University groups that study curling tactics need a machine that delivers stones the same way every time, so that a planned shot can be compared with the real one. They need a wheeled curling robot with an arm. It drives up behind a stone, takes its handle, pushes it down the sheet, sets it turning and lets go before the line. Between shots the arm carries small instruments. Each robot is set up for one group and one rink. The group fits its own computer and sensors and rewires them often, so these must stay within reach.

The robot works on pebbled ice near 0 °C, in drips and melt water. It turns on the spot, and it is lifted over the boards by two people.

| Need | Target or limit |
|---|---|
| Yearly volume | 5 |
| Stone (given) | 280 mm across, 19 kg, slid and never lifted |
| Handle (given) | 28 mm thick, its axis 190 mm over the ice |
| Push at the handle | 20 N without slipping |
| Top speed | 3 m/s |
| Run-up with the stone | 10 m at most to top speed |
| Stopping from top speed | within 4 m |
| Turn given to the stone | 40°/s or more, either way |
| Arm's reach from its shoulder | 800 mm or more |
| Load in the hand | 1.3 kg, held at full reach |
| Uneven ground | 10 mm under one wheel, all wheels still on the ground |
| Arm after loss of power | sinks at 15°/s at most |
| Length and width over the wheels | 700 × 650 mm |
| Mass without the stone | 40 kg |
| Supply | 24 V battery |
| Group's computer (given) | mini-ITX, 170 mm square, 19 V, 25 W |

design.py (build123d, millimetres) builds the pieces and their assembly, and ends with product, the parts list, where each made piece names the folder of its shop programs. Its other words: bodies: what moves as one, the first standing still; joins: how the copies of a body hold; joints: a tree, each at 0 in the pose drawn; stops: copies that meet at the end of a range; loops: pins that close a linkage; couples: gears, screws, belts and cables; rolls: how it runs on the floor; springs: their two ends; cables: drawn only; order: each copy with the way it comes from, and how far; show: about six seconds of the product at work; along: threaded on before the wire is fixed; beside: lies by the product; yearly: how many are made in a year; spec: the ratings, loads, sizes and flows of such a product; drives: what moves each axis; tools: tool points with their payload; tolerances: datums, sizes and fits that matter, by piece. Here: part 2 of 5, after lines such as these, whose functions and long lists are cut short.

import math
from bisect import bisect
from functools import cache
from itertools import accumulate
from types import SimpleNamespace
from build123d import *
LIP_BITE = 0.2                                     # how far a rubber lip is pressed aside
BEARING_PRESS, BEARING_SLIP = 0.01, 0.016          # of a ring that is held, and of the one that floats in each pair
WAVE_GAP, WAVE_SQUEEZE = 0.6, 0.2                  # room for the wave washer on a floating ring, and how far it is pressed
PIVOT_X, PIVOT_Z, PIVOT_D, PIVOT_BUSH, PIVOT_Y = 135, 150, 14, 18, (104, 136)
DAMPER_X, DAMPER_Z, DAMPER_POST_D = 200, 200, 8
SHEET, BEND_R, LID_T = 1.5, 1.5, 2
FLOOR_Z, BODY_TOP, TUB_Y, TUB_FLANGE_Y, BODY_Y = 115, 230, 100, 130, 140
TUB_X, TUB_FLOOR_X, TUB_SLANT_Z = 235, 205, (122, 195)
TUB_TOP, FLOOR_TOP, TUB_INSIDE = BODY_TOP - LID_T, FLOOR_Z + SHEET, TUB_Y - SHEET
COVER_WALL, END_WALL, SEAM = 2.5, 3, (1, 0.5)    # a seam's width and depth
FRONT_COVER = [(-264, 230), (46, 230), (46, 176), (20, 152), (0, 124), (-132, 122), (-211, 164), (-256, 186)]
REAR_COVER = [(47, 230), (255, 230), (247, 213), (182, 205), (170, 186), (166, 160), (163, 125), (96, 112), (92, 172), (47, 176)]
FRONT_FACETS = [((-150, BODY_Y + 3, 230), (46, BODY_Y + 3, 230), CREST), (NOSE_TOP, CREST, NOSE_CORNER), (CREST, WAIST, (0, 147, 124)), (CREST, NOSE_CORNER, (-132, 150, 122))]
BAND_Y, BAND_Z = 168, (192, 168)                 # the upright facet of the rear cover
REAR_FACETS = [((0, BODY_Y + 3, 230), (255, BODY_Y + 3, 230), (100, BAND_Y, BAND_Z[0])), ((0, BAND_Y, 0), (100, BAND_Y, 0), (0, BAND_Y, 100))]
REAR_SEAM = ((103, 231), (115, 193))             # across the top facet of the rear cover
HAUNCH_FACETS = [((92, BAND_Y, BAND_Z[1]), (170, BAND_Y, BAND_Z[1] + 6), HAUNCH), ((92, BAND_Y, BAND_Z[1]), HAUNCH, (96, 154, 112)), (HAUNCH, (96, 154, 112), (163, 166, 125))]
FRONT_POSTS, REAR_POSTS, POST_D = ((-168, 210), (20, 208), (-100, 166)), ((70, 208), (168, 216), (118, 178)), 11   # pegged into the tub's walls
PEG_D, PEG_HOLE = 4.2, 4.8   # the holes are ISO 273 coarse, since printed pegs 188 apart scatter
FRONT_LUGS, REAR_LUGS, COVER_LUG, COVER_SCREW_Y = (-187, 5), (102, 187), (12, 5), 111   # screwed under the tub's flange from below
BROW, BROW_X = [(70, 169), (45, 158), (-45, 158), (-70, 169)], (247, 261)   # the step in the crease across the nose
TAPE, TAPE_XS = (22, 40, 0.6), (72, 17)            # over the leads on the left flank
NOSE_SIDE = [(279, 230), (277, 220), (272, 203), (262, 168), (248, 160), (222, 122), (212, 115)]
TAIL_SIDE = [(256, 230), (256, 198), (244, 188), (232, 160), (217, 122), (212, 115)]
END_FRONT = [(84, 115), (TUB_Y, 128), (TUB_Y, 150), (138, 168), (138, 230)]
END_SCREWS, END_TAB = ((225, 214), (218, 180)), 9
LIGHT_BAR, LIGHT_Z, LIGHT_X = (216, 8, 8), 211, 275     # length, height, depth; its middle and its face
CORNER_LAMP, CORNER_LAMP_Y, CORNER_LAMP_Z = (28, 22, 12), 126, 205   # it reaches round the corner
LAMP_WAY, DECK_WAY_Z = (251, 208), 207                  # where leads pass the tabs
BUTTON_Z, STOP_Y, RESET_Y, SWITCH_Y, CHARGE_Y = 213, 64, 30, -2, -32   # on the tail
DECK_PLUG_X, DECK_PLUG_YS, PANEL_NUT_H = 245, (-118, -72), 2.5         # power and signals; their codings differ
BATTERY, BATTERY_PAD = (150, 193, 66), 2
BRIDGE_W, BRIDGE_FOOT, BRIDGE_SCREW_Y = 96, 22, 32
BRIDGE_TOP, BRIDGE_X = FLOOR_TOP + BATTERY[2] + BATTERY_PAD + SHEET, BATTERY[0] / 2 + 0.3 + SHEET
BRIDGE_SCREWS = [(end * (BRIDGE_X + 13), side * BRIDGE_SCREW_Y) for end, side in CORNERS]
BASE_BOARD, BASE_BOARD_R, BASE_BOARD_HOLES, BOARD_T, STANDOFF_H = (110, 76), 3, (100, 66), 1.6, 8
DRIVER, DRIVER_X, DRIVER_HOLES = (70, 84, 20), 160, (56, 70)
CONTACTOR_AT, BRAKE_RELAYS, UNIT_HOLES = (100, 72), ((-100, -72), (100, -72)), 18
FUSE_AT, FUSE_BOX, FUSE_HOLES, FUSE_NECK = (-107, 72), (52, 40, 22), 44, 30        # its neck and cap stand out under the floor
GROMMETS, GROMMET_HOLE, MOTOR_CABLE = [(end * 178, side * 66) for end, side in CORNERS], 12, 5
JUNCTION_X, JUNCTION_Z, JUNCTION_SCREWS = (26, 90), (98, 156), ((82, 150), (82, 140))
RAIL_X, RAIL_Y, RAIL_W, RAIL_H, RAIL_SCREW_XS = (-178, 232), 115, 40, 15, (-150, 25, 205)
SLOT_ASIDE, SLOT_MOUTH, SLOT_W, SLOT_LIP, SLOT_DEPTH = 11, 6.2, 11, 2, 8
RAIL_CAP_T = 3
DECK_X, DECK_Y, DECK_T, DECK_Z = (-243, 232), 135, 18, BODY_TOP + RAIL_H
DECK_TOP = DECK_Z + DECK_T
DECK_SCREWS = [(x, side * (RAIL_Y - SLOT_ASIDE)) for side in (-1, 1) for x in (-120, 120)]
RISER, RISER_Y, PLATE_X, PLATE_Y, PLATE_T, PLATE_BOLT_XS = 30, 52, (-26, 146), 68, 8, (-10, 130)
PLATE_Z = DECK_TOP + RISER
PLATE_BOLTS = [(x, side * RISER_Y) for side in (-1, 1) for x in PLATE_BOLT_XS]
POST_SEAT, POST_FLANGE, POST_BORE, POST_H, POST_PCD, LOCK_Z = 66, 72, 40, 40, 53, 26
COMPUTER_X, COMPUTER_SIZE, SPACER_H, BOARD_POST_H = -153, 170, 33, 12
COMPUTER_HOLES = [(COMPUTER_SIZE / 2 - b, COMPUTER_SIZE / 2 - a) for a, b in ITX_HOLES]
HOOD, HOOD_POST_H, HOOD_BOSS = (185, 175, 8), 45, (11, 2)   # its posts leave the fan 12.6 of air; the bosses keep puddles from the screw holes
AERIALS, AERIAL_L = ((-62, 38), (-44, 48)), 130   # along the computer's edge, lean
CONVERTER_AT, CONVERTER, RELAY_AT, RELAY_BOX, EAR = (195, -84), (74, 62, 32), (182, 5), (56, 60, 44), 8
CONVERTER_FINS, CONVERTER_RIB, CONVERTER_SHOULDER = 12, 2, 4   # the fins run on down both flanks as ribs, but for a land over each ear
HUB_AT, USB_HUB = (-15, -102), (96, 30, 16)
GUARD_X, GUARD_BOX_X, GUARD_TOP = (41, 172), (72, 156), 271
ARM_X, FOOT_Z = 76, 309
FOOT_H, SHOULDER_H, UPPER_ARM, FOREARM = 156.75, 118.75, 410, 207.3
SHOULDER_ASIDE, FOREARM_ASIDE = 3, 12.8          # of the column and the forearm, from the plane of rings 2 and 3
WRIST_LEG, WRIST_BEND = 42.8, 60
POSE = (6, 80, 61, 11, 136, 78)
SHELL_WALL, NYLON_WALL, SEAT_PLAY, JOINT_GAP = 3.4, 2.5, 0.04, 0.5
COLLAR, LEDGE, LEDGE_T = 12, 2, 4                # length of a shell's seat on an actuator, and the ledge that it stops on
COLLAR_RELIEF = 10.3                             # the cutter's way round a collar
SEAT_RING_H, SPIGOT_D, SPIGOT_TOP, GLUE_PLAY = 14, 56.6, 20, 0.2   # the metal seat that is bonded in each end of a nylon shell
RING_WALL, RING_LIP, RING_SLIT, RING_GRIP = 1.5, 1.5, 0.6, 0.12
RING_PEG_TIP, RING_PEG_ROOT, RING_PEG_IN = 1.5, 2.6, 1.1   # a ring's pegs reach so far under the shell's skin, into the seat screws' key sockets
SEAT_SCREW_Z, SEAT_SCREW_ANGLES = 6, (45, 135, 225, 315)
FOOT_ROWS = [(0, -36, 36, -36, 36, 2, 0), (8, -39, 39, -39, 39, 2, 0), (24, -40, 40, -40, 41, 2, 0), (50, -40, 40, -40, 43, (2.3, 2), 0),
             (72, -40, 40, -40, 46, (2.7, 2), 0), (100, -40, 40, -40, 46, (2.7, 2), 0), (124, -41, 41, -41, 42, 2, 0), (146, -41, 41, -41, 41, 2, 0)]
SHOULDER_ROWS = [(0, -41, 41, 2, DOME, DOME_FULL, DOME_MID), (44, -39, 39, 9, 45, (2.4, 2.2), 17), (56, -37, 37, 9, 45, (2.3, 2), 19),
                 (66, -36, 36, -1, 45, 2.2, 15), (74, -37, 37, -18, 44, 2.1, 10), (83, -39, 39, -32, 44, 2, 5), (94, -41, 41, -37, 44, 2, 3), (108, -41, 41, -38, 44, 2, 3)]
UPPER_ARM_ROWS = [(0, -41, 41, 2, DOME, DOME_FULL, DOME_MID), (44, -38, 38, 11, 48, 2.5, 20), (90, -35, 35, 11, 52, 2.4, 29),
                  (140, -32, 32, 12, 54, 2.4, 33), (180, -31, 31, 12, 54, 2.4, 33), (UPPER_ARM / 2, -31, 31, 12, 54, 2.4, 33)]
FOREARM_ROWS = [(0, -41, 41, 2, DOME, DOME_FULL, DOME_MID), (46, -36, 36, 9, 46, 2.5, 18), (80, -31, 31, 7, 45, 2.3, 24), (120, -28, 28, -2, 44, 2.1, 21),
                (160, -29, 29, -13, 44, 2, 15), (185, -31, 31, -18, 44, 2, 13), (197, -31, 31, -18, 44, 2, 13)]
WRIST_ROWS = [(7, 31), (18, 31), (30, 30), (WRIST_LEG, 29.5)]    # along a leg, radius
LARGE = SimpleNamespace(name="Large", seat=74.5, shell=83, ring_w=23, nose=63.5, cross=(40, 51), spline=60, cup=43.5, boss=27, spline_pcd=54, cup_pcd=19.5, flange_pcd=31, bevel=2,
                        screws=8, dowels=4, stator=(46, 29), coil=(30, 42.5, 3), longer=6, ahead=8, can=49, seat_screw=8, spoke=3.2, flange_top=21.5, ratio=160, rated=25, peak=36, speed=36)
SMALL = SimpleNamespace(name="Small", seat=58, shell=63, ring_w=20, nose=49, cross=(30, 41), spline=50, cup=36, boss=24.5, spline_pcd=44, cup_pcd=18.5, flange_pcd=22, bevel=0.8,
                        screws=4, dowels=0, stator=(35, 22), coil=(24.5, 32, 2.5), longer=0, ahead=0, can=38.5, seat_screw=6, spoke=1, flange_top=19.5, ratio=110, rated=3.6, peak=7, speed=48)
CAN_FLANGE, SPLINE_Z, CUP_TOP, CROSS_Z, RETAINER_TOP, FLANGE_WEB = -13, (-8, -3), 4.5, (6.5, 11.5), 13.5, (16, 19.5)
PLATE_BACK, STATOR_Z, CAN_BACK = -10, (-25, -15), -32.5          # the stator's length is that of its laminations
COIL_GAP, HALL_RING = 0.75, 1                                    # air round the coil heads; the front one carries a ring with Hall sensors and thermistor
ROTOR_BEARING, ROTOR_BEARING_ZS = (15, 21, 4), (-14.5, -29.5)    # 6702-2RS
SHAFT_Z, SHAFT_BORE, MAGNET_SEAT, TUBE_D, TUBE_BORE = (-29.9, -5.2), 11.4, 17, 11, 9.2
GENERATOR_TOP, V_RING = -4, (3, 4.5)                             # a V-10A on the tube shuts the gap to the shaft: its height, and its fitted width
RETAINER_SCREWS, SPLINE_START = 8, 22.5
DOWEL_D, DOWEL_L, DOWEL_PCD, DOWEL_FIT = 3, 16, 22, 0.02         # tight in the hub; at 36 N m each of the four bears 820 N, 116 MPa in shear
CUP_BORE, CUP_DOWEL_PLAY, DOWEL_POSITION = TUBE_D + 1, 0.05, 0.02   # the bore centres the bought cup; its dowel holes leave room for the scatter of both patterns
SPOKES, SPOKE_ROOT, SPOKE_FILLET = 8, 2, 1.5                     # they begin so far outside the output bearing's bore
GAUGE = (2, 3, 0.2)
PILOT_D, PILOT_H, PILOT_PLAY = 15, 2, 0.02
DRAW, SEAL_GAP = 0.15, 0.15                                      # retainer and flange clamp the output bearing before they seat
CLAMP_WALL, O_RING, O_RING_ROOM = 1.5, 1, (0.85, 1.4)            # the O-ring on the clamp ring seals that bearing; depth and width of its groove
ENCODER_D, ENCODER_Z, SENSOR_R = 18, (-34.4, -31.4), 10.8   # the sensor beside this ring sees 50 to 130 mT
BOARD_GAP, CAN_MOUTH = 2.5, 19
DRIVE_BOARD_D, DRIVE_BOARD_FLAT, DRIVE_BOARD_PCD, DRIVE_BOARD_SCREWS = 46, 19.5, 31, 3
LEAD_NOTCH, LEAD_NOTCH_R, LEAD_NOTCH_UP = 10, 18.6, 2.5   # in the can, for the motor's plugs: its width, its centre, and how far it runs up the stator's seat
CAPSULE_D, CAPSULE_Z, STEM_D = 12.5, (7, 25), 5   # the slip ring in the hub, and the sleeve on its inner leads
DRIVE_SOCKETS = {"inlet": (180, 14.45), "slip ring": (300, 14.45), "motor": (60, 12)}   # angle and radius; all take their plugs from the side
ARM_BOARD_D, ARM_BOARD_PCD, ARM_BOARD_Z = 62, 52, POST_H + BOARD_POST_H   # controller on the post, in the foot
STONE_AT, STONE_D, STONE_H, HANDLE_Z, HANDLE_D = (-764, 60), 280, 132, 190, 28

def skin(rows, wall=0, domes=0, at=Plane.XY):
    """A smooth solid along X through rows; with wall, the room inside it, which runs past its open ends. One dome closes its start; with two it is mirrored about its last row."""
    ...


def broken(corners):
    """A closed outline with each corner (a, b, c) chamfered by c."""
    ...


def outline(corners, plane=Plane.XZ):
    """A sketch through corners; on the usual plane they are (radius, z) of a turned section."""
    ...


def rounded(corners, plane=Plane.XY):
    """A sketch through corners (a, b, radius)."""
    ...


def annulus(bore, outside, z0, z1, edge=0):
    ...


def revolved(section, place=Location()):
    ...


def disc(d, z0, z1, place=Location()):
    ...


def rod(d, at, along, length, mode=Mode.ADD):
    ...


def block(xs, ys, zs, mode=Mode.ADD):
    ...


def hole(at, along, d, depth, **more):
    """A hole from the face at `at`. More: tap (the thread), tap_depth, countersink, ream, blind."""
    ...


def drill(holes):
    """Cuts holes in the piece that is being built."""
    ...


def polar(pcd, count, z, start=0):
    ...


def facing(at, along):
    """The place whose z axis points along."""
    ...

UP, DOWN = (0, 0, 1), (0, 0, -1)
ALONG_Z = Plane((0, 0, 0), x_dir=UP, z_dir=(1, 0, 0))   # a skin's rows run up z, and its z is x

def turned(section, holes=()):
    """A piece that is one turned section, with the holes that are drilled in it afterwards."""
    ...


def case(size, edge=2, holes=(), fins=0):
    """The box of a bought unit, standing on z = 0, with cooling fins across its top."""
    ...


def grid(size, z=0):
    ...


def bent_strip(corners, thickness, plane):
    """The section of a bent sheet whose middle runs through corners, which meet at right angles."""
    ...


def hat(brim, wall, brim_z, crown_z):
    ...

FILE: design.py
TUB_SECTION = hat(TUB_FLANGE_Y, TUB_Y - SHEET / 2, TUB_TOP - SHEET / 2, FLOOR_Z + SHEET / 2)
TUB_END = [(TUB_FLOOR_X, FLOOR_Z - 1), (TUB_FLOOR_X, TUB_SLANT_Z[0]), (TUB_X, TUB_SLANT_Z[1]), (TUB_X, BODY_TOP)]
RAIL_SCREWS = [(x, side * RAIL_Y) for side in (-1, 1) for x in RAIL_SCREW_XS]
DRIVER_SCREWS = [(end * DRIVER_X + x, y) for end in (-1, 1) for x, y, _ in grid(DRIVER_HOLES)]
UNIT_SCREWS = [*((x, y + side * UNIT_HOLES / 2) for x, y in (CONTACTOR_AT, *BRAKE_RELAYS) for side in (-1, 1)), *((FUSE_AT[0] + end * FUSE_HOLES / 2, FUSE_AT[1]) for end in (-1, 1))]
COVER_SCREWS = [(x, side * COVER_SCREW_Y) for lugs in (FRONT_LUGS, REAR_LUGS) for side in (-1, 1) for x in lugs]
COVER_LUG_TOP = TUB_TOP - SHEET - 2   # on the collars of the clinch nuts
WALL_HOLES = [*((end * x, z, d) for end in (-1, 1) for x, z, d in ((PIVOT_X, PIVOT_Z, 8.4), (DAMPER_X, DAMPER_Z, 5.3), *((*p, 4.5) for p in END_SCREWS))), *((*p, PEG_HOLE) for p in FRONT_POSTS + REAR_POSTS)]
TUB_HOLES = [*(hole((x, side * TUB_Y, z), (0, -side, 0), d, SHEET) for side in (-1, 1) for x, z, d in WALL_HOLES),
             *(hole((x, -TUB_Y, z), (0, 1, 0), 4.5, SHEET) for x, z in JUNCTION_SCREWS),
             *(hole((*p, TUB_TOP), DOWN, 5.4, SHEET) for p in RAIL_SCREWS + COVER_SCREWS), *(hole((*p, FLOOR_TOP), DOWN, 4.5, SHEET) for p in DRIVER_SCREWS + UNIT_SCREWS + BRIDGE_SCREWS),
             *(hole((*p, FLOOR_TOP), DOWN, GROMMET_HOLE, SHEET) for p in GROMMETS), hole((*FUSE_AT, FLOOR_TOP), DOWN, FUSE_NECK + 0.5, SHEET)]
LID_PLAN = [(end * TUB_X, side * BODY_Y, 2) for end, side in ((-1, -1), (1, -1), (1, 1), (-1, 1))]
LID_BREAK = 0.3   # on both edges, for the hand and the powder
LID_HOLES = [hole((*p, LID_T), DOWN, 4.5, LID_T) for p in RAIL_SCREWS]
BRIDGE_SECTION = hat(BRIDGE_X + BRIDGE_FOOT, BRIDGE_X - SHEET / 2, FLOOR_TOP + SHEET / 2, BRIDGE_TOP - SHEET / 2)
BRIDGE_HOLES = [*(hole((*p, FLOOR_TOP + SHEET), DOWN, 5.4, SHEET) for p in BRIDGE_SCREWS), *(hole(p, DOWN, 4.2, SHEET) for p in grid(BASE_BOARD_HOLES, BRIDGE_TOP))]
BATTERY_PAD_PLAN = [(end * 42, side * 27, 4) for end, side in ((-1, -1), (1, -1), (1, 1), (-1, 1))]


def make_tub():
    with BuildPart() as tub:
        extrude(bent_strip(TUB_SECTION, SHEET, Plane.YZ), TUB_X, both=True)
        extrude(outline([*TUB_END, *((-x, z) for x, z in reversed(TUB_END))]), BODY_Y, both=True, mode=Mode.INTERSECT)
        drill(TUB_HOLES)
    return tub.part


def plate(plan, thickness, holes=()):
    with BuildPart() as piece:
        extrude(rounded(plan), thickness, dir=UP)
        if holes:
            drill(holes)
    return piece.part


def make_lid():
    with BuildPart() as lid:
        extrude(rounded(LID_PLAN), LID_T, dir=UP)
        chamfer([edge for face in lid.faces().filter_by(Plane.XY) for edge in face.edges()], LID_BREAK)
        drill(LID_HOLES)
    return lid.part


def make_battery_bridge():
    with BuildPart() as bridge:
        extrude(bent_strip(BRIDGE_SECTION, SHEET, Plane.XZ), BRIDGE_W / 2, both=True)
        drill(BRIDGE_HOLES)
    return bridge.part


def make_battery_pad():
    return plate(BATTERY_PAD_PLAN, BATTERY_PAD + 1)


def make_battery():
    with BuildPart() as battery:
        Box(*BATTERY, align=(Align.CENTER, Align.CENTER, Align.MIN))
        chamfer(battery.edges(), 3)
    return battery.part


def make_base_board():
    return plate([(end * BASE_BOARD[0] / 2, side * BASE_BOARD[1] / 2, BASE_BOARD_R) for end, side in ((-1, -1), (1, -1), (1, 1), (-1, 1))], BOARD_T,
                 [hole(p, UP, 3.2, BOARD_T) for p in grid(BASE_BOARD_HOLES)])


DRIVER_TAPS = [hole(p, UP, 4, 7.5) for p in grid(DRIVER_HOLES)]
UNIT_TAPS = [hole((0, side * UNIT_HOLES / 2, 0), UP, 4, 8) for side in (-1, 1)]
FUSE_TAPS = [hole((end * FUSE_HOLES / 2, 0, 0), UP, 4, 8) for end in (-1, 1)]
JUNCTION_TAPS = [hole((x, -TUB_Y, z), (0, -1, 0), 4, 9) for x, z in JUNCTION_SCREWS]


def make_wheel_driver():
    return case(DRIVER, 3, DRIVER_TAPS, fins=9)


def make_contactor():
    return case((30, 32, 36), 3, UNIT_TAPS)


def make_brake_relay():
    return case((30, 32, 30), 3, UNIT_TAPS)


def make_fuse_holder():
    """Its three fuses are pulled out through the neck."""
    with BuildPart() as holder:
        add(case(FUSE_BOX, 3, FUSE_TAPS))
        revolve(outline(annulus(FUSE_NECK - 4, FUSE_NECK, -9, 0)), Axis.Z)
        for y, wide, thick in ((0, 15, 10), (-8, 11, 4), (8, 11, 4)):
            block((-wide / 2, wide / 2), (y - thick / 2, y + thick / 2), (-7, 0))
    return holder.part


def make_fuse_cap():
    r = FUSE_NECK / 2
    with BuildPart() as cap:
        revolve(outline([(0, -10), (r, -10), (r, -SHEET), (r + 2, -SHEET), (r + 2, -12, 0.8), (0, -12)]), Axis.Z)
        block((-12, 12), (-2, 2), (-16, -12))
    return cap.part


def make_grommet():
    r = GROMMET_HOLE / 2
    return turned([(MOTOR_CABLE / 2, -2), (r, -2), (r + 0.8, 0), (r, 0), (r, SHEET), (r + 2, SHEET), (r + 2, SHEET + 2, 1), (MOTOR_CABLE / 2, SHEET + 2)])


# ================================================================ covers; drawn for the right side, at +y
def under(facets, inset=0):
    """All that lies inboard of flat facets, each given by three of its points."""
    solid = Solid.make_box(700, 150, 200, Plane((-350, 60, 70)))
    for a, b, c in ([Vector(p) for p in facet] for facet in facets):
        normal = (b - a).cross(c - a).normalized()
        normal *= math.copysign(1, normal.Y)
        solid = solid.split(Plane(a - normal * inset, z_dir=normal), Keep.BOTTOM)
    return solid


def side_cover(edge, hulls, posts, lugs, side, seam=()):
    with BuildPart() as cover:
        for facets in hulls:
            add(under(facets))
        extrude(outline(edge), 200, dir=(0, 1, 0), mode=Mode.INTERSECT)
        for facets in hulls:
            add(under(facets, COVER_WALL), mode=Mode.SUBTRACT)
        if seam:
            strip = outline([*seam, *((x + SEAM[0], z) for x, z in reversed(seam))])
            add(Solid.extrude(strip, (0, 200, 0)).cut(under(hulls[0], SEAM[1])), mode=Mode.SUBTRACT)
        for x, z in posts:
            post = Solid.make_cylinder(POST_D / 2, 100, Plane((x, TUB_Y, z), z_dir=(0, 1, 0)))
            add(max((post.intersect(under(facets, 1)).solids()[0] for facets in hulls), key=lambda s: s.volume))
            add(revolved([(0, 0), (PEG_D / 2, 0), (PEG_D / 2, 3.5, 0.6), (0, 3.5)], facing((x, TUB_Y, z), (0, -1, 0))))
        wide, thick = COVER_LUG
        for x in lugs:
            add(Solid.make_box(wide, 100, thick, Plane((x - wide / 2, COVER_SCREW_Y - wide / 2, COVER_LUG_TOP - thick))).intersect(under(hulls[0], 1)))
        drill([hole((x, COVER_SCREW_Y, COVER_LUG_TOP), DOWN, 4.5, thick) for x in lugs])
        if side < 0:
            mirror(about=Plane.XZ, mode=Mode.REPLACE)
    return cover.part


REAR_HULLS = ([*REAR_FACETS, ((0, BAND_Y, BAND_Z[1]), (100, BAND_Y, BAND_Z[1]), (100, 150, 112))], HAUNCH_FACETS)


def make_front_cover_left():
    return side_cover(FRONT_COVER, [FRONT_FACETS], FRONT_POSTS, FRONT_LUGS, -1)


def make_front_cover_right():
    return side_cover(FRONT_COVER, [FRONT_FACETS], FRONT_POSTS, FRONT_LUGS, 1)


def make_rear_cover_left():
    return side_cover(REAR_COVER, REAR_HULLS, REAR_POSTS, REAR_LUGS, -1, REAR_SEAM)


def make_rear_cover_right():
    return side_cover(REAR_COVER, REAR_HULLS, REAR_POSTS, REAR_LUGS, 1, REAR_SEAM)


def end_panel(side_view):
    """The shell that closes the tub's +x end, with the tabs that the tub's walls are screwed to."""
    edge = [(x + 0.3, z) for x, z in TUB_END]
    views = (outline([*side_view, (100, FLOOR_Z), (100, BODY_TOP)]), outline([*END_FRONT, *((-y, z) for y, z in reversed(END_FRONT))], Plane.YZ))
    hulls = [Solid.extrude(Face(views[0].outer_wire().offset_2d(-wall, kind=Kind.INTERSECTION)) if wall else views[0], (0, 2 * BODY_Y, 0)).moved(Pos(0, -BODY_Y, 0))
             .intersect(Solid.extrude(Face(views[1].outer_wire().offset_2d(-wall, kind=Kind.INTERSECTION)) if wall else views[1], (300, 0, 0))).solids()[0] for wall in (0, 1, END_WALL)]
    add(hulls[0].cut(hulls[2]))
    extrude(outline([*edge, (0, BODY_TOP), (0, FLOOR_Z - 1)]), BODY_Y, both=True, mode=Mode.SUBTRACT)
    for side in (-1, 1):
        tab = outline([(210, 170), (300, 170), (300, 222), (217, 222), (217, 200)]).moved(Pos(0, side * (TUB_INSIDE - 0.2), 0))
        add(Solid.extrude(tab, (0, -side * END_TAB, 0)).intersect(hulls[1]))
        drill([h for x, z in END_SCREWS for h in (hole((x, side * (TUB_INSIDE - 0.2), z), (0, -side, 0), 5, 6), hole((x, side * (TUB_INSIDE - 0.2), z), (0, -side, 0), 4.4, END_TAB))])
    return hulls[1]


def pocket_box(inside, face, y, z, size):
    """A walled pocket for a lamp, with a hole for its lead."""
    wide, high, deep = size
    add(Solid.make_box(deep + 12, wide + 5, high + 5, Plane((face - deep - 2, y - wide / 2 - 2.5, z - high / 2 - 2.5))).intersect(inside))
    block((face - deep, face + 20), (y - wide / 2 - 0.2, y + wide / 2 + 0.2), (z - high / 2 - 0.2, z + high / 2 + 0.2), Mode.SUBTRACT)
    rod(5, (face - deep, y, z), (-1, 0, 0), 3, Mode.SUBTRACT)


def make_nose():
    with BuildPart() as nose:
        inside = end_panel(NOSE_SIDE)
        add(Solid.extrude(outline(BROW, Plane.YZ.offset(BROW_X[0])), (BROW_X[1] - BROW_X[0], 0, 0)).cut(inside))
        pocket_box(inside, LIGHT_X, 0, LIGHT_Z, LIGHT_BAR)
        for side in (-1, 1):
            pocket_box(inside, LIGHT_X - 1, side * CORNER_LAMP_Y, CORNER_LAMP_Z, (CORNER_LAMP[0] - 2, *CORNER_LAMP[1:]))
            drill([hole((LAMP_WAY[0], side * TUB_INSIDE, LAMP_WAY[1]), (0, -side, 0), 8, END_TAB + 1)])
        with Locations(*((232, y, 136) for y in (-66, -33, 0, 33, 66))):   # vents in the chin
            Box(30, 16, 4, mode=Mode.SUBTRACT)
    return nose.part


TAIL_X = TAIL_SIDE[0][0]
TAIL_HOLES = [*(hole((TAIL_X, y, BUTTON_Z), (-1, 0, 0), d + 0.3, END_WALL) for y, d in ((STOP_Y, 16), (RESET_Y, 16), (SWITCH_Y, 16), (CHARGE_Y, 12))),
              *(hole((DECK_PLUG_X, y, BODY_TOP), DOWN, 12.3, END_WALL) for y in DECK_PLUG_YS), hole((DECK_PLUG_X, -TUB_INSIDE, DECK_WAY_Z), (0, 1, 0), 8, END_TAB + 1)]


def make_tail():
    with BuildPart() as tail:
        end_panel(TAIL_SIDE)
        drill(TAIL_HOLES)
    return tail.part


def make_light_bar():
    with BuildPart() as bar:
        Box(LIGHT_BAR[2], LIGHT_BAR[0], LIGHT_BAR[1], align=(Align.MAX, Align.CENTER, Align.CENTER))
        with GridLocations(0, LIGHT_BAR[0] / 4, 1, 3):
            Box(2, 3, LIGHT_BAR[1], mode=Mode.SUBTRACT)
    return bar.part


def make_corner_lamp():
    with BuildPart() as lamp:
        Box(CORNER_LAMP[2], CORNER_LAMP[0] - 2, CORNER_LAMP[1], align=(Align.MAX, Align.CENTER, Align.CENTER))
        chamfer(lamp.faces().sort_by(Axis.X)[-1].edges(), 3)
    return lamp.part


def panel_part(thread, deep, head):
    """A round switch or socket that screws into a panel at z = 0; head is its outline above."""
    return turned([(0, -deep), (thread / 2 - 1, -deep), (thread / 2 - 1, -8), (thread / 2, -8), (thread / 2, 0), *head, (0, head[-1][1])])


def make_panel_nut(thread):
    with BuildPart() as nut:
        with BuildSketch():
            RegularPolygon(thread / 2 + 1.5, 6, major_radius=False, rotation=30)
            Circle(thread / 2, mode=Mode.SUBTRACT)
        extrude(amount=-PANEL_NUT_H)
    return nut.part


def make_stop_button():
    return panel_part(16, 24, [(10, 0), (10, 5), (6, 5), (6, 10), (13, 10), (13, 14), (10, 17)])


def make_main_switch():
    return panel_part(16, 22, [(9.5, 0), (9.5, 2, 1), (6, 2), (6, 3)])


def make_reset_button():
    return panel_part(16, 22, [(9.5, 0), (9.5, 3, 1), (6.5, 3), (6.5, 2)])


def make_panel_socket():
    return panel_part(12, 12, [(7.5, 0), (7.5, 4, 1)])


def make_deck_plug():
    return panel_part(12, 12, [(9, 0), (9, 10, 1), (7.5, 10), (7.5, 22), (5, 28)])


def make_deck_signal_plug():
    return panel_part(12, 12, [(8, 0), (8, 10, 1), (7, 10), (7, 22), (4, 28)])


def make_junction_box():
    with BuildPart() as box:
        block(JUNCTION_X, (-TUB_Y, -TUB_Y - 40), JUNCTION_Z)
        chamfer(box.edges().filter_by(Axis.Y), 5)
        for x, low in ((JUNCTION_X[0] + 12, 104), (JUNCTION_X[0] + 34, 118), (JUNCTION_X[0] + 54, 126)):   # its plugs
            rod(16, (x, -TUB_Y - 44, low), UP, 148 - low + (x - JUNCTION_X[0]) / 3)
        drill(JUNCTION_TAPS)
    return box.part


def make_receiver():
    return case((32, 21, 14), 2)


def make_receiver_plug():
    with BuildPart() as plug:
        Box(24, 19, 13, align=(Align.MAX, Align.CENTER, Align.MIN))
        rod(11, (-24, 0, 6.5), (-1, 0, 0), 22)
    return plug.part


def make_lead_tape():
    return case(TAPE, 0.5)


def make_range_finder():
    with BuildPart() as sensor:
        add(case((40, 20, 16), 8))
        with GridLocations(18, 0, 2, 1), Locations((0, 0, 16)):
            Cylinder(5, 3, mode=Mode.SUBTRACT)
    return sensor.part


# ================================================================ deck
def t_slot(y):
    half = [(SLOT_MOUTH / 2, RAIL_H), (SLOT_MOUTH / 2, RAIL_H - SLOT_LIP), (SLOT_W / 2, RAIL_H - SLOT_LIP), (SLOT_W / 2, RAIL_H - SLOT_DEPTH)]
    return [*((y + a, z) for a, z in half), *((y - a, z) for a, z in reversed(half))]


RAIL_SECTION = broken([(-RAIL_W / 2, 0, 1), (RAIL_W / 2, 0, 1), (RAIL_W / 2, RAIL_H, 1), *t_slot(SLOT_ASIDE), *t_slot(-SLOT_ASIDE), (-RAIL_W / 2, RAIL_H, 1)])   # stock 1540 profile
RAIL_SINK = 1.5   # of its screws' heads
RAIL_HOLES = [hole((x, 0, RAIL_H), DOWN, 4.5, RAIL_H, countersink=8.96 + 2 * RAIL_SINK) for x in RAIL_SCREW_XS]
COMPUTER_SPACERS = [(COMPUTER_X + x, y) for x, y in COMPUTER_HOLES]
EAR_SCREWS = [(x, y + side * (size[1] / 2 + EAR / 2 + 1)) for (x, y), size in ((CONVERTER_AT, CONVERTER), (RELAY_AT, RELAY_BOX)) for side in (-1, 1)]
DECK_PLAN = [(DECK_X[0], -DECK_Y, 6), (DECK_X[1], -DECK_Y, 6), (DECK_X[1], DECK_Y, 6), (DECK_X[0], DECK_Y, 6)]
DECK_HOLES = [*(hole((*p, DECK_T), DOWN, 5.5, DECK_T, countersink=11.2) for p in DECK_SCREWS), *(hole((*p, DECK_T), DOWN, 6.6, DECK_T) for p in PLATE_BOLTS),
              *(hole((*p, DECK_T), DOWN, 3.4, DECK_T) for p in COMPUTER_SPACERS), *(hole((*p, DECK_T), DOWN, 2.8, 15, blind=True) for p in EAR_SCREWS)]
RISER_WALL = 2
RISER_HOLES = [hole((x, 0, RISER / 2), DOWN, 6.6, RISER) for x in PLATE_BOLT_XS]
ARM_PLATE_PLAN = [(PLATE_X[0], -PLATE_Y, 6), (PLATE_X[1], -PLATE_Y, 6), (PLATE_X[1], PLATE_Y, 6), (PLATE_X[0], PLATE_Y, 6)]
POST_SCREWS = [(ARM_X + x, y) for x, y, _ in polar(POST_PCD, 4, 0, 45)]
ARM_PLATE_HOLES = [*(hole((*p, PLATE_T), DOWN, 6.6, PLATE_T) for p in PLATE_BOLTS + POST_SCREWS)]
POST_BASE = PLATE_Z + PLATE_T - FOOT_Z
ARM_POST_SECTION = [(POST_BORE / 2, POST_BASE, 0.5), (POST_FLANGE / 2, POST_BASE, 0.5), (POST_FLANGE / 2, 0, 0.5), (POST_SEAT / 2, 0), (POST_SEAT / 2, POST_H, 1), (POST_BORE / 2, POST_H, 0.5)]
ARM_POST_HOLES = [*(hole(p, UP, 5, 19, tap=6, tap_depth=15, blind=True) for p in polar(POST_PCD, 4, POST_BASE, 45)),
                  *(hole((0, side * POST_SEAT / 2, LOCK_Z), (0, -side, 0), 5, (POST_SEAT - POST_BORE) / 2 + 0.5, tap=6) for side in (-1, 1)),
                  *(hole(p, DOWN, 2.5, 10, tap=3, tap_depth=8, blind=True) for p in polar(ARM_BOARD_PCD, 3, POST_H))]


def make_rail():
    with BuildPart() as rail:
        extrude(outline(RAIL_SECTION, Plane.YZ.offset(RAIL_X[0])), RAIL_X[1] - RAIL_X[0], dir=(1, 0, 0))
        drill(RAIL_HOLES)
    return rail.part


def make_rail_cap():
    """It plugs both slots at the rail's front end."""
    with BuildPart() as cap:
        block((-RAIL_CAP_T, 0), (-RAIL_W / 2, RAIL_W / 2), (0, RAIL_H))
        fillet(cap.edges().filter_by(Axis.X), 1.5)
        for y in (-SLOT_ASIDE, SLOT_ASIDE):
            block((0, 6), (y - SLOT_W / 2 - 0.02, y + SLOT_W / 2 + 0.02), (RAIL_H - SLOT_DEPTH - 0.02, RAIL_H - SLOT_LIP + 0.02))
    return cap.part


def make_slot_nut():
    return case((16, SLOT_W - 0.6, 4.5), 1, [hole((0, 0, 0), UP, 5, 4.5)])


def make_deck():
    return plate(DECK_PLAN, DECK_T, DECK_HOLES)


def make_riser():
    with BuildPart() as riser:
        with BuildSketch(Plane.YZ.offset(PLATE_X[0])):
            Rectangle(RISER, RISER)
            Rectangle(RISER - 2 * RISER_WALL, RISER - 2 * RISER_WALL, mode=Mode.SUBTRACT)
        extrude(amount=PLATE_X[1] - PLATE_X[0])
        drill(RISER_HOLES)
    return riser.part


def make_arm_plate():
    return plate(ARM_PLATE_PLAN, PLATE_T, ARM_PLATE_HOLES)


def make_arm_post():
    return turned(ARM_POST_SECTION, ARM_POST_HOLES)


def make_spacer():
    with BuildPart() as spacer:
        with BuildSketch():
            RegularPolygon(2.75, 6, major_radius=False)
            Circle(1.5, mode=Mode.SUBTRACT)
        extrude(amount=SPACER_H)
    return spacer.part


def stand_off(height):
    with BuildPart() as post:
        with BuildSketch():
            RegularPolygon(2.75, 6, major_radius=False)
        extrude(amount=height)
        rod(3, (0, 0, 0), DOWN, 6)
        rod(3, (0, 0, height), DOWN, 7, Mode.SUBTRACT)
    return post.part


def make_board_post():
    return stand_off(BOARD_POST_H)


def make_hood_post():
    return stand_off(HOOD_POST_H)


def make_hood():
    """A roof over the computer, open at the sides. Its rim drips outside the board's edge."""
    length, width, height = HOOD
    with BuildPart() as hood:
        add(case(HOOD))
        block((COVER_WALL - length / 2, length / 2 - COVER_WALL), (COVER_WALL - width / 2, width / 2 - COVER_WALL), (0, height - COVER_WALL), Mode.SUBTRACT)
        for x, y in COMPUTER_HOLES:
            rod(HOOD_BOSS[0], (x, y, height), UP, HOOD_BOSS[1])
        drill([hole((*p, height + HOOD_BOSS[1]), DOWN, 3.6, COVER_WALL + HOOD_BOSS[1]) for p in COMPUTER_HOLES])
    return hood.part


def make_hood_screw():
    return turned([(0, -10), (1.5, -10, 0.3), (1.5, 0), (4.5, 0), (4.5, 6, 0.5), (0, 6)])


def make_computer():
    """Carrier board with its module, its row of sockets, its card slot and its two aerial studs."""
    edge = COMPUTER_SIZE / 2
    with BuildPart() as computer:
        add(case((COMPUTER_SIZE, COMPUTER_SIZE, BOARD_T), 2, [hole((*p, 0), UP, 4, BOARD_T) for p in COMPUTER_HOLES]))
        block((4, 58), (-44, 44), (BOARD_T, 12))
        for y, wide, high in ((-58, 14, 8), (-36, 16, 14), (-12, 15, 7), (12, 15, 7), (36, 28, 4), (62, 10, 11)):
            block((edge - 17, edge), (y - wide / 2, y + wide / 2), (BOARD_T, BOARD_T + high))
        block((-40, -31), (-10, 50), (BOARD_T, 12))
        block((-70, -64), (-30, 22), (BOARD_T, 9))
        block((-6, 12), (-edge, -edge + 14), (BOARD_T, 7))
        for x, _ in AERIALS:
            block((x - 5, x + 5), (-edge, -edge + 8), (BOARD_T, 13))
    return computer.part


def make_heat_sink():
    with BuildPart() as sink:
        add(case((52, 86, 22), 2, fins=11))
        rod(40, (0, 12, 22), DOWN, 10, Mode.SUBTRACT)   # well of the fan
        rod(18, (0, 12, 8), UP, 12)
    return sink.part


def make_aerial():
    with BuildPart() as aerial:
        revolve(outline([(0, -5), (5, -5, 1), (5, 26), (4, 32), (2.6, AERIAL_L, 1), (0, AERIAL_L)]), Axis.Z)
        rod(9, (0, 0, 0), (0, 1, 0), 9)
    return aerial.part


def eared_case(size, fins):
    with BuildPart() as unit:
        add(case(size, 4, fins=fins))
        block((-10, 10), (-size[1] / 2 - EAR - 2, size[1] / 2 + EAR + 2), (0, 3))
        drill([hole((0, side * (size[1] / 2 + EAR / 2 + 1), 3), DOWN, 4.4, 3, countersink=8) for side in (-1, 1)])
    return unit.part


def make_converter():
    length, width, height = CONVERTER
    pitch = (length - 6) / CONVERTER_FINS
    with BuildPart() as converter:
        add(eared_case(CONVERTER, CONVERTER_FINS))
        for side in (-1, 1):
            for x in (end * (k + 0.5) * pitch for end in (-1, 1) for k in range(1, CONVERTER_FINS // 2)):
                block((x - pitch / 4, x + pitch / 4), (side * (width / 2 - CONVERTER_RIB), side * width / 2), (3, height), Mode.SUBTRACT)
            shoulder = [(side * width / 2, height - CONVERTER_SHOULDER), (side * width / 2, height), (side * (width / 2 - CONVERTER_SHOULDER), height)]
            extrude(outline(shoulder, Plane.YZ), length, both=True, mode=Mode.SUBTRACT)
    return converter.part


def make_relay_box():
    return eared_case(RELAY_BOX, 0)


def make_usb_hub():
    with BuildPart() as hub:
        add(case(USB_HUB, 5))
        with GridLocations(17, 0, 4, 1), Locations((0, 0, USB_HUB[2])):
            Box(8, 15, 18, align=(Align.CENTER, Align.CENTER, Align.MIN))
    return hub.part


def make_lead_guard():
    """A plate on the deck's left edge with a duct, open above and below, for the leads that come up the flank."""
    with BuildPart() as guard:
        block(GUARD_X, (-DECK_Y, -DECK_Y - 2.5), (BODY_TOP + 0.5, DECK_TOP + 1))
        block(GUARD_BOX_X, (-DECK_Y, -DECK_Y - 14), (BODY_TOP + 0.5, GUARD_TOP))
        fillet(guard.edges().filter_by(Axis.Z).group_by(Axis.Y)[0], 4)
        block((GUARD_BOX_X[0] + 3, GUARD_BOX_X[1] - 3), (-DECK_Y - 2.5, -DECK_Y - 11.5), (BODY_TOP, GUARD_TOP), Mode.SUBTRACT)
    return guard.part


def make_stone():
    r = STONE_D / 2
    with BuildPart() as stone:
        with BuildSketch(Plane.XZ):
            with BuildLine():
                Polyline((88, STONE_H), (0, STONE_H), (0, 0), (66, 0))
                Spline((66, 0), (118, 16), (r, 50), tangents=((1, 0.05), (0, 1)))
                Line((r, 50), (r, 84))
                Spline((r, 84), (124, 116), (88, STONE_H), tangents=((0, 1), (-1, 0.05)))
            make_face()
        revolve(axis=Axis.Z)
    return stone.part


def make_stone_handle():
    with BuildPart() as handle:
        revolve(rounded([(0, STONE_H), (102, STONE_H), (101, STONE_H + 5, 3), (60, STONE_H + 9, 80), (0, STONE_H + 9)], Plane.XZ), Axis.Z)
        with BuildLine(Plane.XZ) as path:
            FilletPolyline((-72, STONE_H + 7), (-42, HANDLE_Z), (68, HANDLE_Z), radius=22)
        with BuildSketch(Plane(path.line @ 0, z_dir=path.line % 0)):
            Circle(HANDLE_D / 2)
        sweep()
        fillet(handle.faces().filter_by(GeomType.PLANE).sort_by(Axis.X)[-1].edges(), 9)
    return handle.part


FLIP = Rot(180, 0, 0)
FOOT_LINK = SimpleNamespace(rows=FOOT_ROWS, domes=0, at=ALONG_Z, ends=[(LARGE, Pos(0, 0, FOOT_H) * FLIP)])
SHOULDER_LINK = SimpleNamespace(rows=SHOULDER_ROWS, domes=1, at=Plane.XY, ends=[(LARGE, Location()), (LARGE, Pos(SHOULDER_H, 0, SHOULDER_ASIDE) * Rot(0, -90, 0))])
UPPER_ARM_LINK = SimpleNamespace(rows=UPPER_ARM_ROWS, domes=2, at=Plane.XY, ends=[(LARGE, Location()), (LARGE, Pos(UPPER_ARM, 0, 0))])
FOREARM_LINK = SimpleNamespace(rows=FOREARM_ROWS, domes=1, at=Plane.XY, ends=[(LARGE, Location()), (SMALL, Pos(FOREARM, 0, FOREARM_ASIDE) * Rot(0, -90, 0))])

def seat_screws(size, side, radius):
    """Places of the radial screws on one side of a joint's gap, heads outward."""
    return [Rot(0, 0, a) * Pos(radius, 0, side * SEAT_SCREW_Z) * Rot(0, 90, 0) for a in SEAT_SCREW_ANGLES]


def collar_side(size):
    """The outside of a shell's end, from the joint's gap up."""
    return [(size.shell / 2, JOINT_GAP), (size.shell / 2, COLLAR), (size.shell / 2 - 2, COLLAR + 1.5)]


def seat_side(size):
    """The bore of that end, with its lead-in and its ledge."""
    r = (size.seat + SEAT_PLAY) / 2
    return [(r + 0.5, JOINT_GAP), (r, JOINT_GAP + 0.5), (r, COLLAR), (r - LEDGE, COLLAR)]


def seat_holes(size, place=Location()):
    return [hole((place * p).position, -Plane(place * p).z_dir, 3.4, 6, countersink=6.72) for p in seat_screws(size, 1, size.shell / 2 - 0.2)]


def link_outside(link):
    return skin(link.rows, 0, link.domes, link.at)


def link_room(link):
    """The hollow, which stops a wall short of each seat and of the relief round it."""
    stops = [disc(size.shell + 2 * (COLLAR_RELIEF + SHELL_WALL), -5, COLLAR + LEDGE_T, place) for size, place in link.ends]
    return skin(link.rows, SHELL_WALL, link.domes, link.at).cut(*stops)


def cast_link(link, room):
    """A skin round a room, with a collar, a seat and four screw holes at each actuator."""
    add(link_outside(link))
    for size, place in link.ends:
        add(disc(size.shell + 2 * COLLAR_RELIEF, -5, COLLAR, place), mode=Mode.SUBTRACT)
        add(revolved([(0, JOINT_GAP), *collar_side(size), (0, COLLAR + 1.5)], place))
    add(room, mode=Mode.SUBTRACT)
    for size, place in link.ends:
        bore, through = seat_side(size), COLLAR + LEDGE_T + 0.5
        add(revolved([(0, -1), (bore[0][0], -1), *bore, (bore[-1][0], through), (0, through)], place), mode=Mode.SUBTRACT)
        drill(seat_holes(size, place))


def make_shoulder():
    with BuildPart() as shell:
        cast_link(SHOULDER_LINK, link_room(SHOULDER_LINK))
    return shell.part


def make_upper_arm():
    with BuildPart() as shell:
        cast_link(UPPER_ARM_LINK, link_room(UPPER_ARM_LINK))
    return shell.part


def make_forearm():
    with BuildPart() as shell:
        cast_link(FOREARM_LINK, link_room(FOREARM_LINK))
    return shell.part


SEAT_RING_SECTION = [*seat_side(SMALL), (seat_side(SMALL)[-1][0], SPIGOT_TOP), (SPIGOT_D / 2, SPIGOT_TOP, 0.4), (SPIGOT_D / 2, SEAT_RING_H), (SMALL.shell / 2, SEAT_RING_H, 0.5), (SMALL.shell / 2, JOINT_GAP)]


def make_seat_ring():
    return turned(SEAT_RING_SECTION, seat_holes(SMALL))


def spigot_bore(place):
    """Cuts a nylon shell's end back to its seat ring, and opens it for the spigot."""
    r = (SPIGOT_D + GLUE_PLAY) / 2
    add(revolved([(0, 0), (SMALL.shell, 0), (SMALL.shell, SEAT_RING_H), (r + 0.4, SEAT_RING_H), (r, SEAT_RING_H + 0.4), (r, SPIGOT_TOP + 0.3), (r - 3, SPIGOT_TOP + 3), (0, SPIGOT_TOP + 3)], place), mode=Mode.SUBTRACT)


WRIST_END = Pos(0, 0, WRIST_LEG) * Rot(0, WRIST_BEND, 0) * Pos(0, 0, WRIST_LEG)
WRIST_ENDS = (Location(), WRIST_END * FLIP)


def wrist_skin(wall):
    """Circles that lean more and more toward the mitre, and back again on the second leg."""
    start, last, rings = WRIST_ROWS[0][0], len(WRIST_ROWS) - 1, []
    for leg, rows in ((Location(), WRIST_ROWS), (WRIST_END * Rot(180, 0, 0), WRIST_ROWS[last - 1::-1])):
        for z, r in rows:
            share = ((z - start) / (WRIST_LEG - start)) ** 1.5
            lean, inward = share * WRIST_BEND / 2, 3 * share ** 2
            ring = leg * Pos(inward, 0, z - inward * math.tan(math.radians(lean)) - (z == start and wall > 0)) * Rot(0, lean, 0)
            rings.append((ring if rows is WRIST_ROWS else ring * Rot(180, 0, 0)) * Rot(0, 0, 170) * Wire.make_circle(r - wall))
    return Solid.make_loft(rings)


def make_wrist():
    with BuildPart() as shell:
        add(wrist_skin(0))
        add(wrist_skin(NYLON_WALL).cut(*(disc(SMALL.shell, 0, SPIGOT_TOP + 1, end) for end in WRIST_ENDS)), mode=Mode.SUBTRACT)
        for end in WRIST_ENDS:
            spigot_bore(end)
    return shell.part


def joint_ring(size):
    """A slit band over the screws and the gap: two lips grip the outer link, the third runs clear of the inner. Its pegs sit in the outer link's screw heads."""
    r, w = size.shell / 2, size.ring_w / 2
    inside, outside = r + RING_LIP, r + RING_LIP + RING_WALL
    with BuildPart() as ring:
        revolve(outline([(r + 0.4, -w), (outside, -w, 0.6), (outside, w, 0.6), (r - RING_GRIP, w), (r - RING_GRIP, w - 1.5), (inside, w - 1.5), (inside, 1.5 - w), (r + 0.4, 1.5 - w)]), Axis.Z)
        revolve(outline(annulus(2 * (r - RING_GRIP), 2 * inside + 1, 1, 2.5)), Axis.Z)
        with Locations(*seat_screws(size, 1, r - RING_PEG_IN)):
            Cone(RING_PEG_ROOT / 2, RING_PEG_TIP / 2, RING_PEG_IN + RING_LIP + 0.2, rotation=(180, 0, 0), align=(Align.CENTER, Align.CENTER, Align.MAX))
        block((0, outside + 1), (-RING_SLIT / 2, RING_SLIT / 2), (-w, w), Mode.SUBTRACT)
    return ring.part


def make_large_ring():
    return joint_ring(LARGE)


def make_small_ring():
    return joint_ring(SMALL)


def arm_frames(pose=POSE):
    """For each axis, the place of its actuator's housing and of its output."""
    steps = (Pos(ARM_X, 0, FOOT_Z + FOOT_H), Pos(0, SHOULDER_ASIDE, SHOULDER_H) * Rot(-90, 0, -90), Pos(UPPER_ARM, 0, 0) * Rot(180, 0, 0),
             Pos(FOREARM, 0, FOREARM_ASIDE) * Rot(0, 90, 0), WRIST_END, WRIST_END)
    housings, outputs, place = [], [], Location()
    for step, angle in zip(steps, (pose[0], -pose[1], *pose[2:])):
        housings.append(place * step)
        outputs.append(place := housings[-1] * Rot(0, 0, angle))
    return housings, outputs


# ================================================================ actuators
def retainer_screws(s, z):
    return polar((s.cross[1] + s.nose) / 2, RETAINER_SCREWS, z)


def spline_screws(s, z):
    return polar(s.spline_pcd, s.screws, z, SPLINE_START)


def cup_screws(s, z):
    return polar(s.cup_pcd, s.screws, z)


def flange_screws(s, z):
    return polar(s.flange_pcd, s.screws, z, 180 / s.screws)


def dowels(s, z):
    return polar(DOWEL_PCD, s.dowels, z, 180 / s.screws)


def radial_taps(s, side, wall):
    return [hole(p.position - Vector(0, 0, s.ahead), -Plane(p).z_dir, 2.5, wall + 0.5, tap=3) for p in seat_screws(s, side, s.seat / 2)]


def housing(s):
    """Section and holes: the seat for the inner link's shell, a nose for the output bearing, and a rib for the circular spline."""
    rib, bore, top, gap = s.cup / 2 + 1, (s.cross[1] - BEARING_PRESS) / 2, CROSS_Z[1] - DRAW, -s.ahead
    section = [(s.spline / 2, gap - COLLAR, 0.4), (s.seat / 2, gap - COLLAR, 0.4), (s.seat / 2, gap - JOINT_GAP, 0.3), (s.nose / 2, gap - JOINT_GAP), (s.nose / 2, top, 0.3),
               (bore, top, 0.3), (bore, CROSS_Z[0]), (rib, CROSS_Z[0]), (rib, SPLINE_Z[1]), (s.spline / 2, SPLINE_Z[1])]
    return section, [*radial_taps(s, -1, (s.seat - s.spline) / 2),
                     *(hole(p, UP, 2.05, 7.5, tap=2.5, tap_depth=6, blind=True) for p in spline_screws(s, SPLINE_Z[1])),
                     *(hole(p, DOWN, 1.6, 6.2, tap=2, tap_depth=5, blind=True) for p in retainer_screws(s, top))]


def retainer(s):
    """It bears on the outer ring, and its lip keeps the O-ring down on the clamp ring."""
    ring, land = s.cross[0] / 2 + CLAMP_WALL, s.cross[1] / 2 - 1.5
    lip, groove, roof = ring + SEAL_GAP, ring + O_RING_ROOM[0], CROSS_Z[1] + O_RING_ROOM[1]
    section = [(groove, CROSS_Z[1] + 0.2, 0.2), (land, CROSS_Z[1] + 0.2), (land, CROSS_Z[1]), (s.nose / 2, CROSS_Z[1]), (s.nose / 2, RETAINER_TOP), (lip, RETAINER_TOP), (lip, roof), (groove, roof)]
    return section, [hole(p, DOWN, 2.2, 2) for p in retainer_screws(s, RETAINER_TOP)]


def output_hub(s):
    """It carries the flexspline, the output bearing's inner ring and the slip ring; its tube takes the leads and the output's angle to the back."""
    r, pilot, top, end = (s.cross[0] + BEARING_PRESS) / 2, (CUP_BORE - PILOT_PLAY) / 2, FLANGE_WEB[0] - DRAW, ENCODER_Z[0] - s.longer
    nose, pocket = (PILOT_D - PILOT_PLAY) / 2, CAPSULE_D / 2 + 0.05
    section = [(TUBE_BORE / 2, end), (TUBE_D / 2, end, 0.2), (TUBE_D / 2, CUP_TOP - 2), (pilot, CUP_TOP - 2, 0.2), (pilot, CUP_TOP), (s.boss / 2, CUP_TOP), (s.boss / 2, CUP_TOP + 0.7),
               (r + 1.5, CUP_TOP + 0.7), (r + 1.5, CROSS_Z[0]), (r, CROSS_Z[0]), (r, top, 0.3), (nose, top), (nose, top + PILOT_H, 0.3),
               (pocket, top + PILOT_H, 0.3), (pocket, CAPSULE_Z[0]), (TUBE_BORE / 2, CAPSULE_Z[0])]
    return section, [*(hole(p, DOWN, 2.5, top - CUP_TOP, tap=3) for p in cup_screws(s, top) + flange_screws(s, top)),
                     *(hole(p, DOWN, DOWEL_D - 0.2, top - CUP_TOP, ream=DOWEL_D - DOWEL_FIT, countersink=DOWEL_D + 0.6) for p in dowels(s, top))]


def clamp_ring(s):
    bore, outside = s.cross[0] / 2 + 0.03, s.cross[0] / 2 + CLAMP_WALL
    return [(bore, CROSS_Z[1]), (outside, CROSS_Z[1]), (outside, FLANGE_WEB[0], 0.4), (bore, FLANGE_WEB[0])], []


def spoke_root(s):
    return s.cross[0] / 2 + SPOKE_ROOT


def gauges(s):
    """Four for a full bridge: at the root of each flank of two opposite spokes, where torque bends them most and the arm's weight strains both flanks alike."""
    along = spoke_root(s) + SPOKE_FILLET + GAUGE[0] / 2
    return [Rot(0, 0, turn) * Plane((along, side * s.spoke / 2, sum(FLANGE_WEB) / 2), x_dir=(1, 0, 0), z_dir=(0, side, 0)).location for turn in (0, 180) for side in (-1, 1)]


def spoke_window(s):
    """The opening between the first two spokes."""
    with BuildSketch() as window:
        Circle(s.nose / 2)
        Circle(spoke_root(s), mode=Mode.SUBTRACT)
        with Locations((0, s.spoke / 2)):
            Rectangle(s.nose, s.nose, align=Align.MIN, mode=Mode.INTERSECT)
        with Locations(Rot(0, 0, 360 / SPOKES) * Pos(0, -s.spoke / 2)):
            Rectangle(s.nose, s.nose, align=Align.MIN, mode=Mode.SUBTRACT)
        fillet(window.vertices(), SPOKE_FILLET)
    return window.sketch


def torque_flange(s):
    """The seat for the outer link's shell, on a web that is opened to slender spokes."""
    inside, gap = s.nose / 2 + 0.5, -s.ahead
    section = [(inside, gap + JOINT_GAP, 0.3), (s.seat / 2, gap + JOINT_GAP, 0.3), (s.seat / 2, gap + COLLAR, 0.4), (s.seat / 2 - LEDGE - 0.5, gap + COLLAR), (inside + 1.5, FLANGE_WEB[1], s.bevel),
               (spoke_root(s) + 2, s.flange_top), (PILOT_D / 2, s.flange_top, 0.5), (PILOT_D / 2, FLANGE_WEB[0], 0.3), (inside, FLANGE_WEB[0])]
    thick = s.flange_top - FLANGE_WEB[0]
    return section, [*radial_taps(s, 1, s.seat / 2 - inside), *(hole(p, DOWN, 3.2, thick) for p in flange_screws(s, s.flange_top)),
                     *(hole(p, DOWN, DOWEL_D - 0.2, thick, ream=DOWEL_D + DOWEL_FIT) for p in dowels(s, s.flange_top))]


def spoked_flange(s):
    section, holes = torque_flange(s)
    window = spoke_window(s)
    with BuildPart() as flange:
        revolve(outline(section), Axis.Z)
        with BuildSketch(Plane.XY.offset(FLANGE_WEB[0])) as windows, PolarLocations(0, SPOKES):
            add(window)
        extrude(windows.sketch, s.flange_top - FLANGE_WEB[0], mode=Mode.SUBTRACT)
        drill(holes)
    return flange.part


def coil_pocket(s):
    """The room for the rear coil head in a motor can: bore, outside, floor and mouth. Outside it stays a narrow ledge for the laminations."""
    inside, outside, head = s.coil
    return inside - 2 * COIL_GAP, outside + 2 * COIL_GAP, STATOR_Z[0] - s.longer - head - COIL_GAP, STATOR_Z[0] - s.longer


def bearing_plate(s):
    """It centres the rotor in the bore that centres circular spline and motor can. Its hub stands inside the front coil head."""
    seat_r, front, rim, hub = (ROTOR_BEARING[1] - BEARING_PRESS) / 2, ROTOR_BEARING_ZS[0], (s.spline - PILOT_PLAY) / 2, coil_pocket(s)[0] / 2
    section = [(seat_r, front, 0.3), (hub, front, 0.2), (hub, PLATE_BACK), (rim, PLATE_BACK, 0.2), (rim, SPLINE_Z[0], 0.2),
               (s.cup / 2 + 1, SPLINE_Z[0]), (s.cup / 2 + 1, SPLINE_Z[0] - 0.5), (seat_r - 1, SPLINE_Z[0] - 0.5), (seat_r - 1, front + ROTOR_BEARING[2]), (seat_r, front + ROTOR_BEARING[2])]
    return section, [hole(p, DOWN, 2.7, SPLINE_Z[0] - PLATE_BACK) for p in spline_screws(s, SPLINE_Z[0])]


def motor_can(s):
    """The rear bearing floats in it, on a wave washer."""
    seat_r, rear, shoulder, back = (ROTOR_BEARING[1] + BEARING_SLIP) / 2, ROTOR_BEARING_ZS[1] - WAVE_GAP - s.longer, STATOR_Z[0] - s.longer, CAN_BACK - s.longer
    rim = (s.spline - PILOT_PLAY) / 2
    section = [(CAN_MOUTH / 2, back), (s.can / 2, back, 0.4), (s.can / 2, CAN_FLANGE), (rim, CAN_FLANGE, 0.2), (rim, PLATE_BACK, 0.2), (s.stator[0] / 2, PLATE_BACK, 0.3),
               (s.stator[0] / 2, shoulder), (s.stator[1] / 2 + 2, shoulder), (s.stator[1] / 2 + 2, shoulder - 0.5), (seat_r, shoulder - 0.5, 0.3), (seat_r, rear), (CAN_MOUTH / 2, rear)]
    return section, [*(hole(p, DOWN, 2.7, PLATE_BACK - CAN_FLANGE) for p in spline_screws(s, PLATE_BACK)),
                     *(hole(p, UP, 1.6, coil_pocket(s)[2] - back, tap=2) for p in polar(DRIVE_BOARD_PCD, DRIVE_BOARD_SCREWS, back))]


LEAD_SIDE = Rot(0, 0, DRIVE_SOCKETS["motor"][0])   # x points to where the motor's leads come out


def notched_can(s):
    section, holes = motor_can(s)
    with BuildPart() as can:
        revolve(outline(section), Axis.Z)
        revolve(outline(annulus(*coil_pocket(s))), Axis.Z, mode=Mode.SUBTRACT)
        drill(holes)
        with BuildSketch(Plane(LEAD_SIDE).offset(CAN_BACK - s.longer)) as notch:
            SlotCenterPoint((s.can, 0), (LEAD_NOTCH_R, 0), LEAD_NOTCH)
        extrude(notch.sketch, STATOR_Z[0] + LEAD_NOTCH_UP - CAN_BACK, mode=Mode.SUBTRACT)
    return can.part


JOURNAL = (ROTOR_BEARING[0] + BEARING_PRESS) / 2


def rotor_shaft(s):
    end, shoulder = SHAFT_Z[0] - s.longer, ROTOR_BEARING_ZS[1] + ROTOR_BEARING[2] - s.longer
    return [(SHAFT_BORE / 2, end), (JOURNAL, end, 0.3), (JOURNAL, shoulder), (MAGNET_SEAT / 2, shoulder, 0.2), (MAGNET_SEAT / 2, ROTOR_BEARING_ZS[0], 0.2),
            (JOURNAL, ROTOR_BEARING_ZS[0]), (JOURNAL, SHAFT_Z[1], 0.3), (SHAFT_BORE / 2, SHAFT_Z[1])], []


ACTUATOR_PIECES = {"housing": housing, "retainer": retainer, "output hub": output_hub, "clamp ring": clamp_ring, "torque flange": torque_flange, "bearing plate": bearing_plate, "motor can": motor_can}


def make_large_housing():
    return turned(*housing(LARGE))


def make_small_housing():
    return turned(*housing(SMALL))


def make_large_retainer():
    return turned(*retainer(LARGE))


def make_small_retainer():
    return turned(*retainer(SMALL))


def make_large_output_hub():
    return turned(*output_hub(LARGE))


def make_small_output_hub():
    return turned(*output_hub(SMALL))


def make_large_clamp_ring():
    return turned(*clamp_ring(LARGE))


def make_small_clamp_ring():
    return turned(*clamp_ring(SMALL))


def make_large_torque_flange():
    return spoked_flange(LARGE)


def make_small_torque_flange():
    return spoked_flange(SMALL)


def make_large_bearing_plate():
    return turned(*bearing_plate(LARGE))


def make_small_bearing_plate():
    return turned(*bearing_plate(SMALL))


def make_large_motor_can():
    return notched_can(LARGE)


def make_small_motor_can():
    return notched_can(SMALL)


def make_large_rotor_shaft():
    return turned(*rotor_shaft(LARGE))


def make_small_rotor_shaft():
    return turned(*rotor_shaft(SMALL))


def make_stator(s):
    """The laminations, with a coil head at each end."""
    (inside, outside, head), low, high = s.coil, STATOR_Z[0] - s.longer, STATOR_Z[1]
    with BuildPart() as stator:
        revolve(outline(annulus(s.stator[1], s.stator[0] - 0.04, low, high)), Axis.Z)
        revolve(outline(annulus(inside, outside, low - head, high + head + HALL_RING, 0.5)), Axis.Z)
    return stator.part


def make_rotor(s):
    return turned(annulus(MAGNET_SEAT + 0.04, s.stator[1] - 0.8, STATOR_Z[0] - s.longer + 0.5, STATOR_Z[1] - 0.5))


def make_circular_spline(s):
    return turned(annulus(s.cup + 0.1, s.spline - PILOT_PLAY, *SPLINE_Z), [hole(p, DOWN, 2.7, 5) for p in spline_screws(s, SPLINE_Z[1])])


def make_flexspline(s):
    r = s.cup / 2
    return turned([(r - 0.6, SPLINE_Z[0]), (r, SPLINE_Z[0]), (r, CUP_TOP, 0.5), (CUP_BORE / 2, CUP_TOP), (CUP_BORE / 2, CUP_TOP - 2), (s.boss / 2, CUP_TOP - 2), (s.boss / 2, CUP_TOP - 0.6), (r - 0.6, CUP_TOP - 0.6, 0.3)],
                  [*(hole(p, DOWN, 3.2, 2) for p in cup_screws(s, CUP_TOP)), *(hole(p, DOWN, DOWEL_D + CUP_DOWEL_PLAY, 2) for p in dowels(s, CUP_TOP))])


def make_wave_generator(s):
    """It is pressed on the rotor's shaft with retaining compound. The V-ring's lip runs on the end of its hub."""
    r, bore, back = s.cup / 2 - 0.65, JOURNAL - 0.01, ROTOR_BEARING_ZS[0] + ROTOR_BEARING[2]
    return turned([(bore, back), (bore + 1.2, back), (bore + 1.2, SPLINE_Z[0] + 0.3), (r, SPLINE_Z[0] + 0.3), (r, GENERATOR_TOP, 0.3), (bore + 2.5, GENERATOR_TOP), (bore + 2.5, SHAFT_Z[1]), (bore, SHAFT_Z[1])])


def make_v_ring():
    """From the face that its lip runs on."""
    bore, tip, wide = TUBE_D / 2 - LIP_BITE, TUBE_D / 2 + V_RING[0], V_RING[1]
    return turned([(bore, 1.4), (tip - 0.3, -LIP_BITE), (tip, 0.3), (bore + 1.2, 1.9), (tip, 2.2), (tip - 0.8, wide), (bore, wide)])


def make_cross_inner(s):
    return turned(annulus(s.cross[0], sum(s.cross) / 2 - 0.8, *CROSS_Z))


def make_cross_outer(s):
    return turned(annulus(sum(s.cross) / 2 - 0.7, s.cross[1], *CROSS_Z))


def make_output_encoder():
    return turned(annulus(TUBE_D + 0.04, ENCODER_D, *ENCODER_Z))


def make_strain_gauge():
    return case(GAUGE, 0.5)
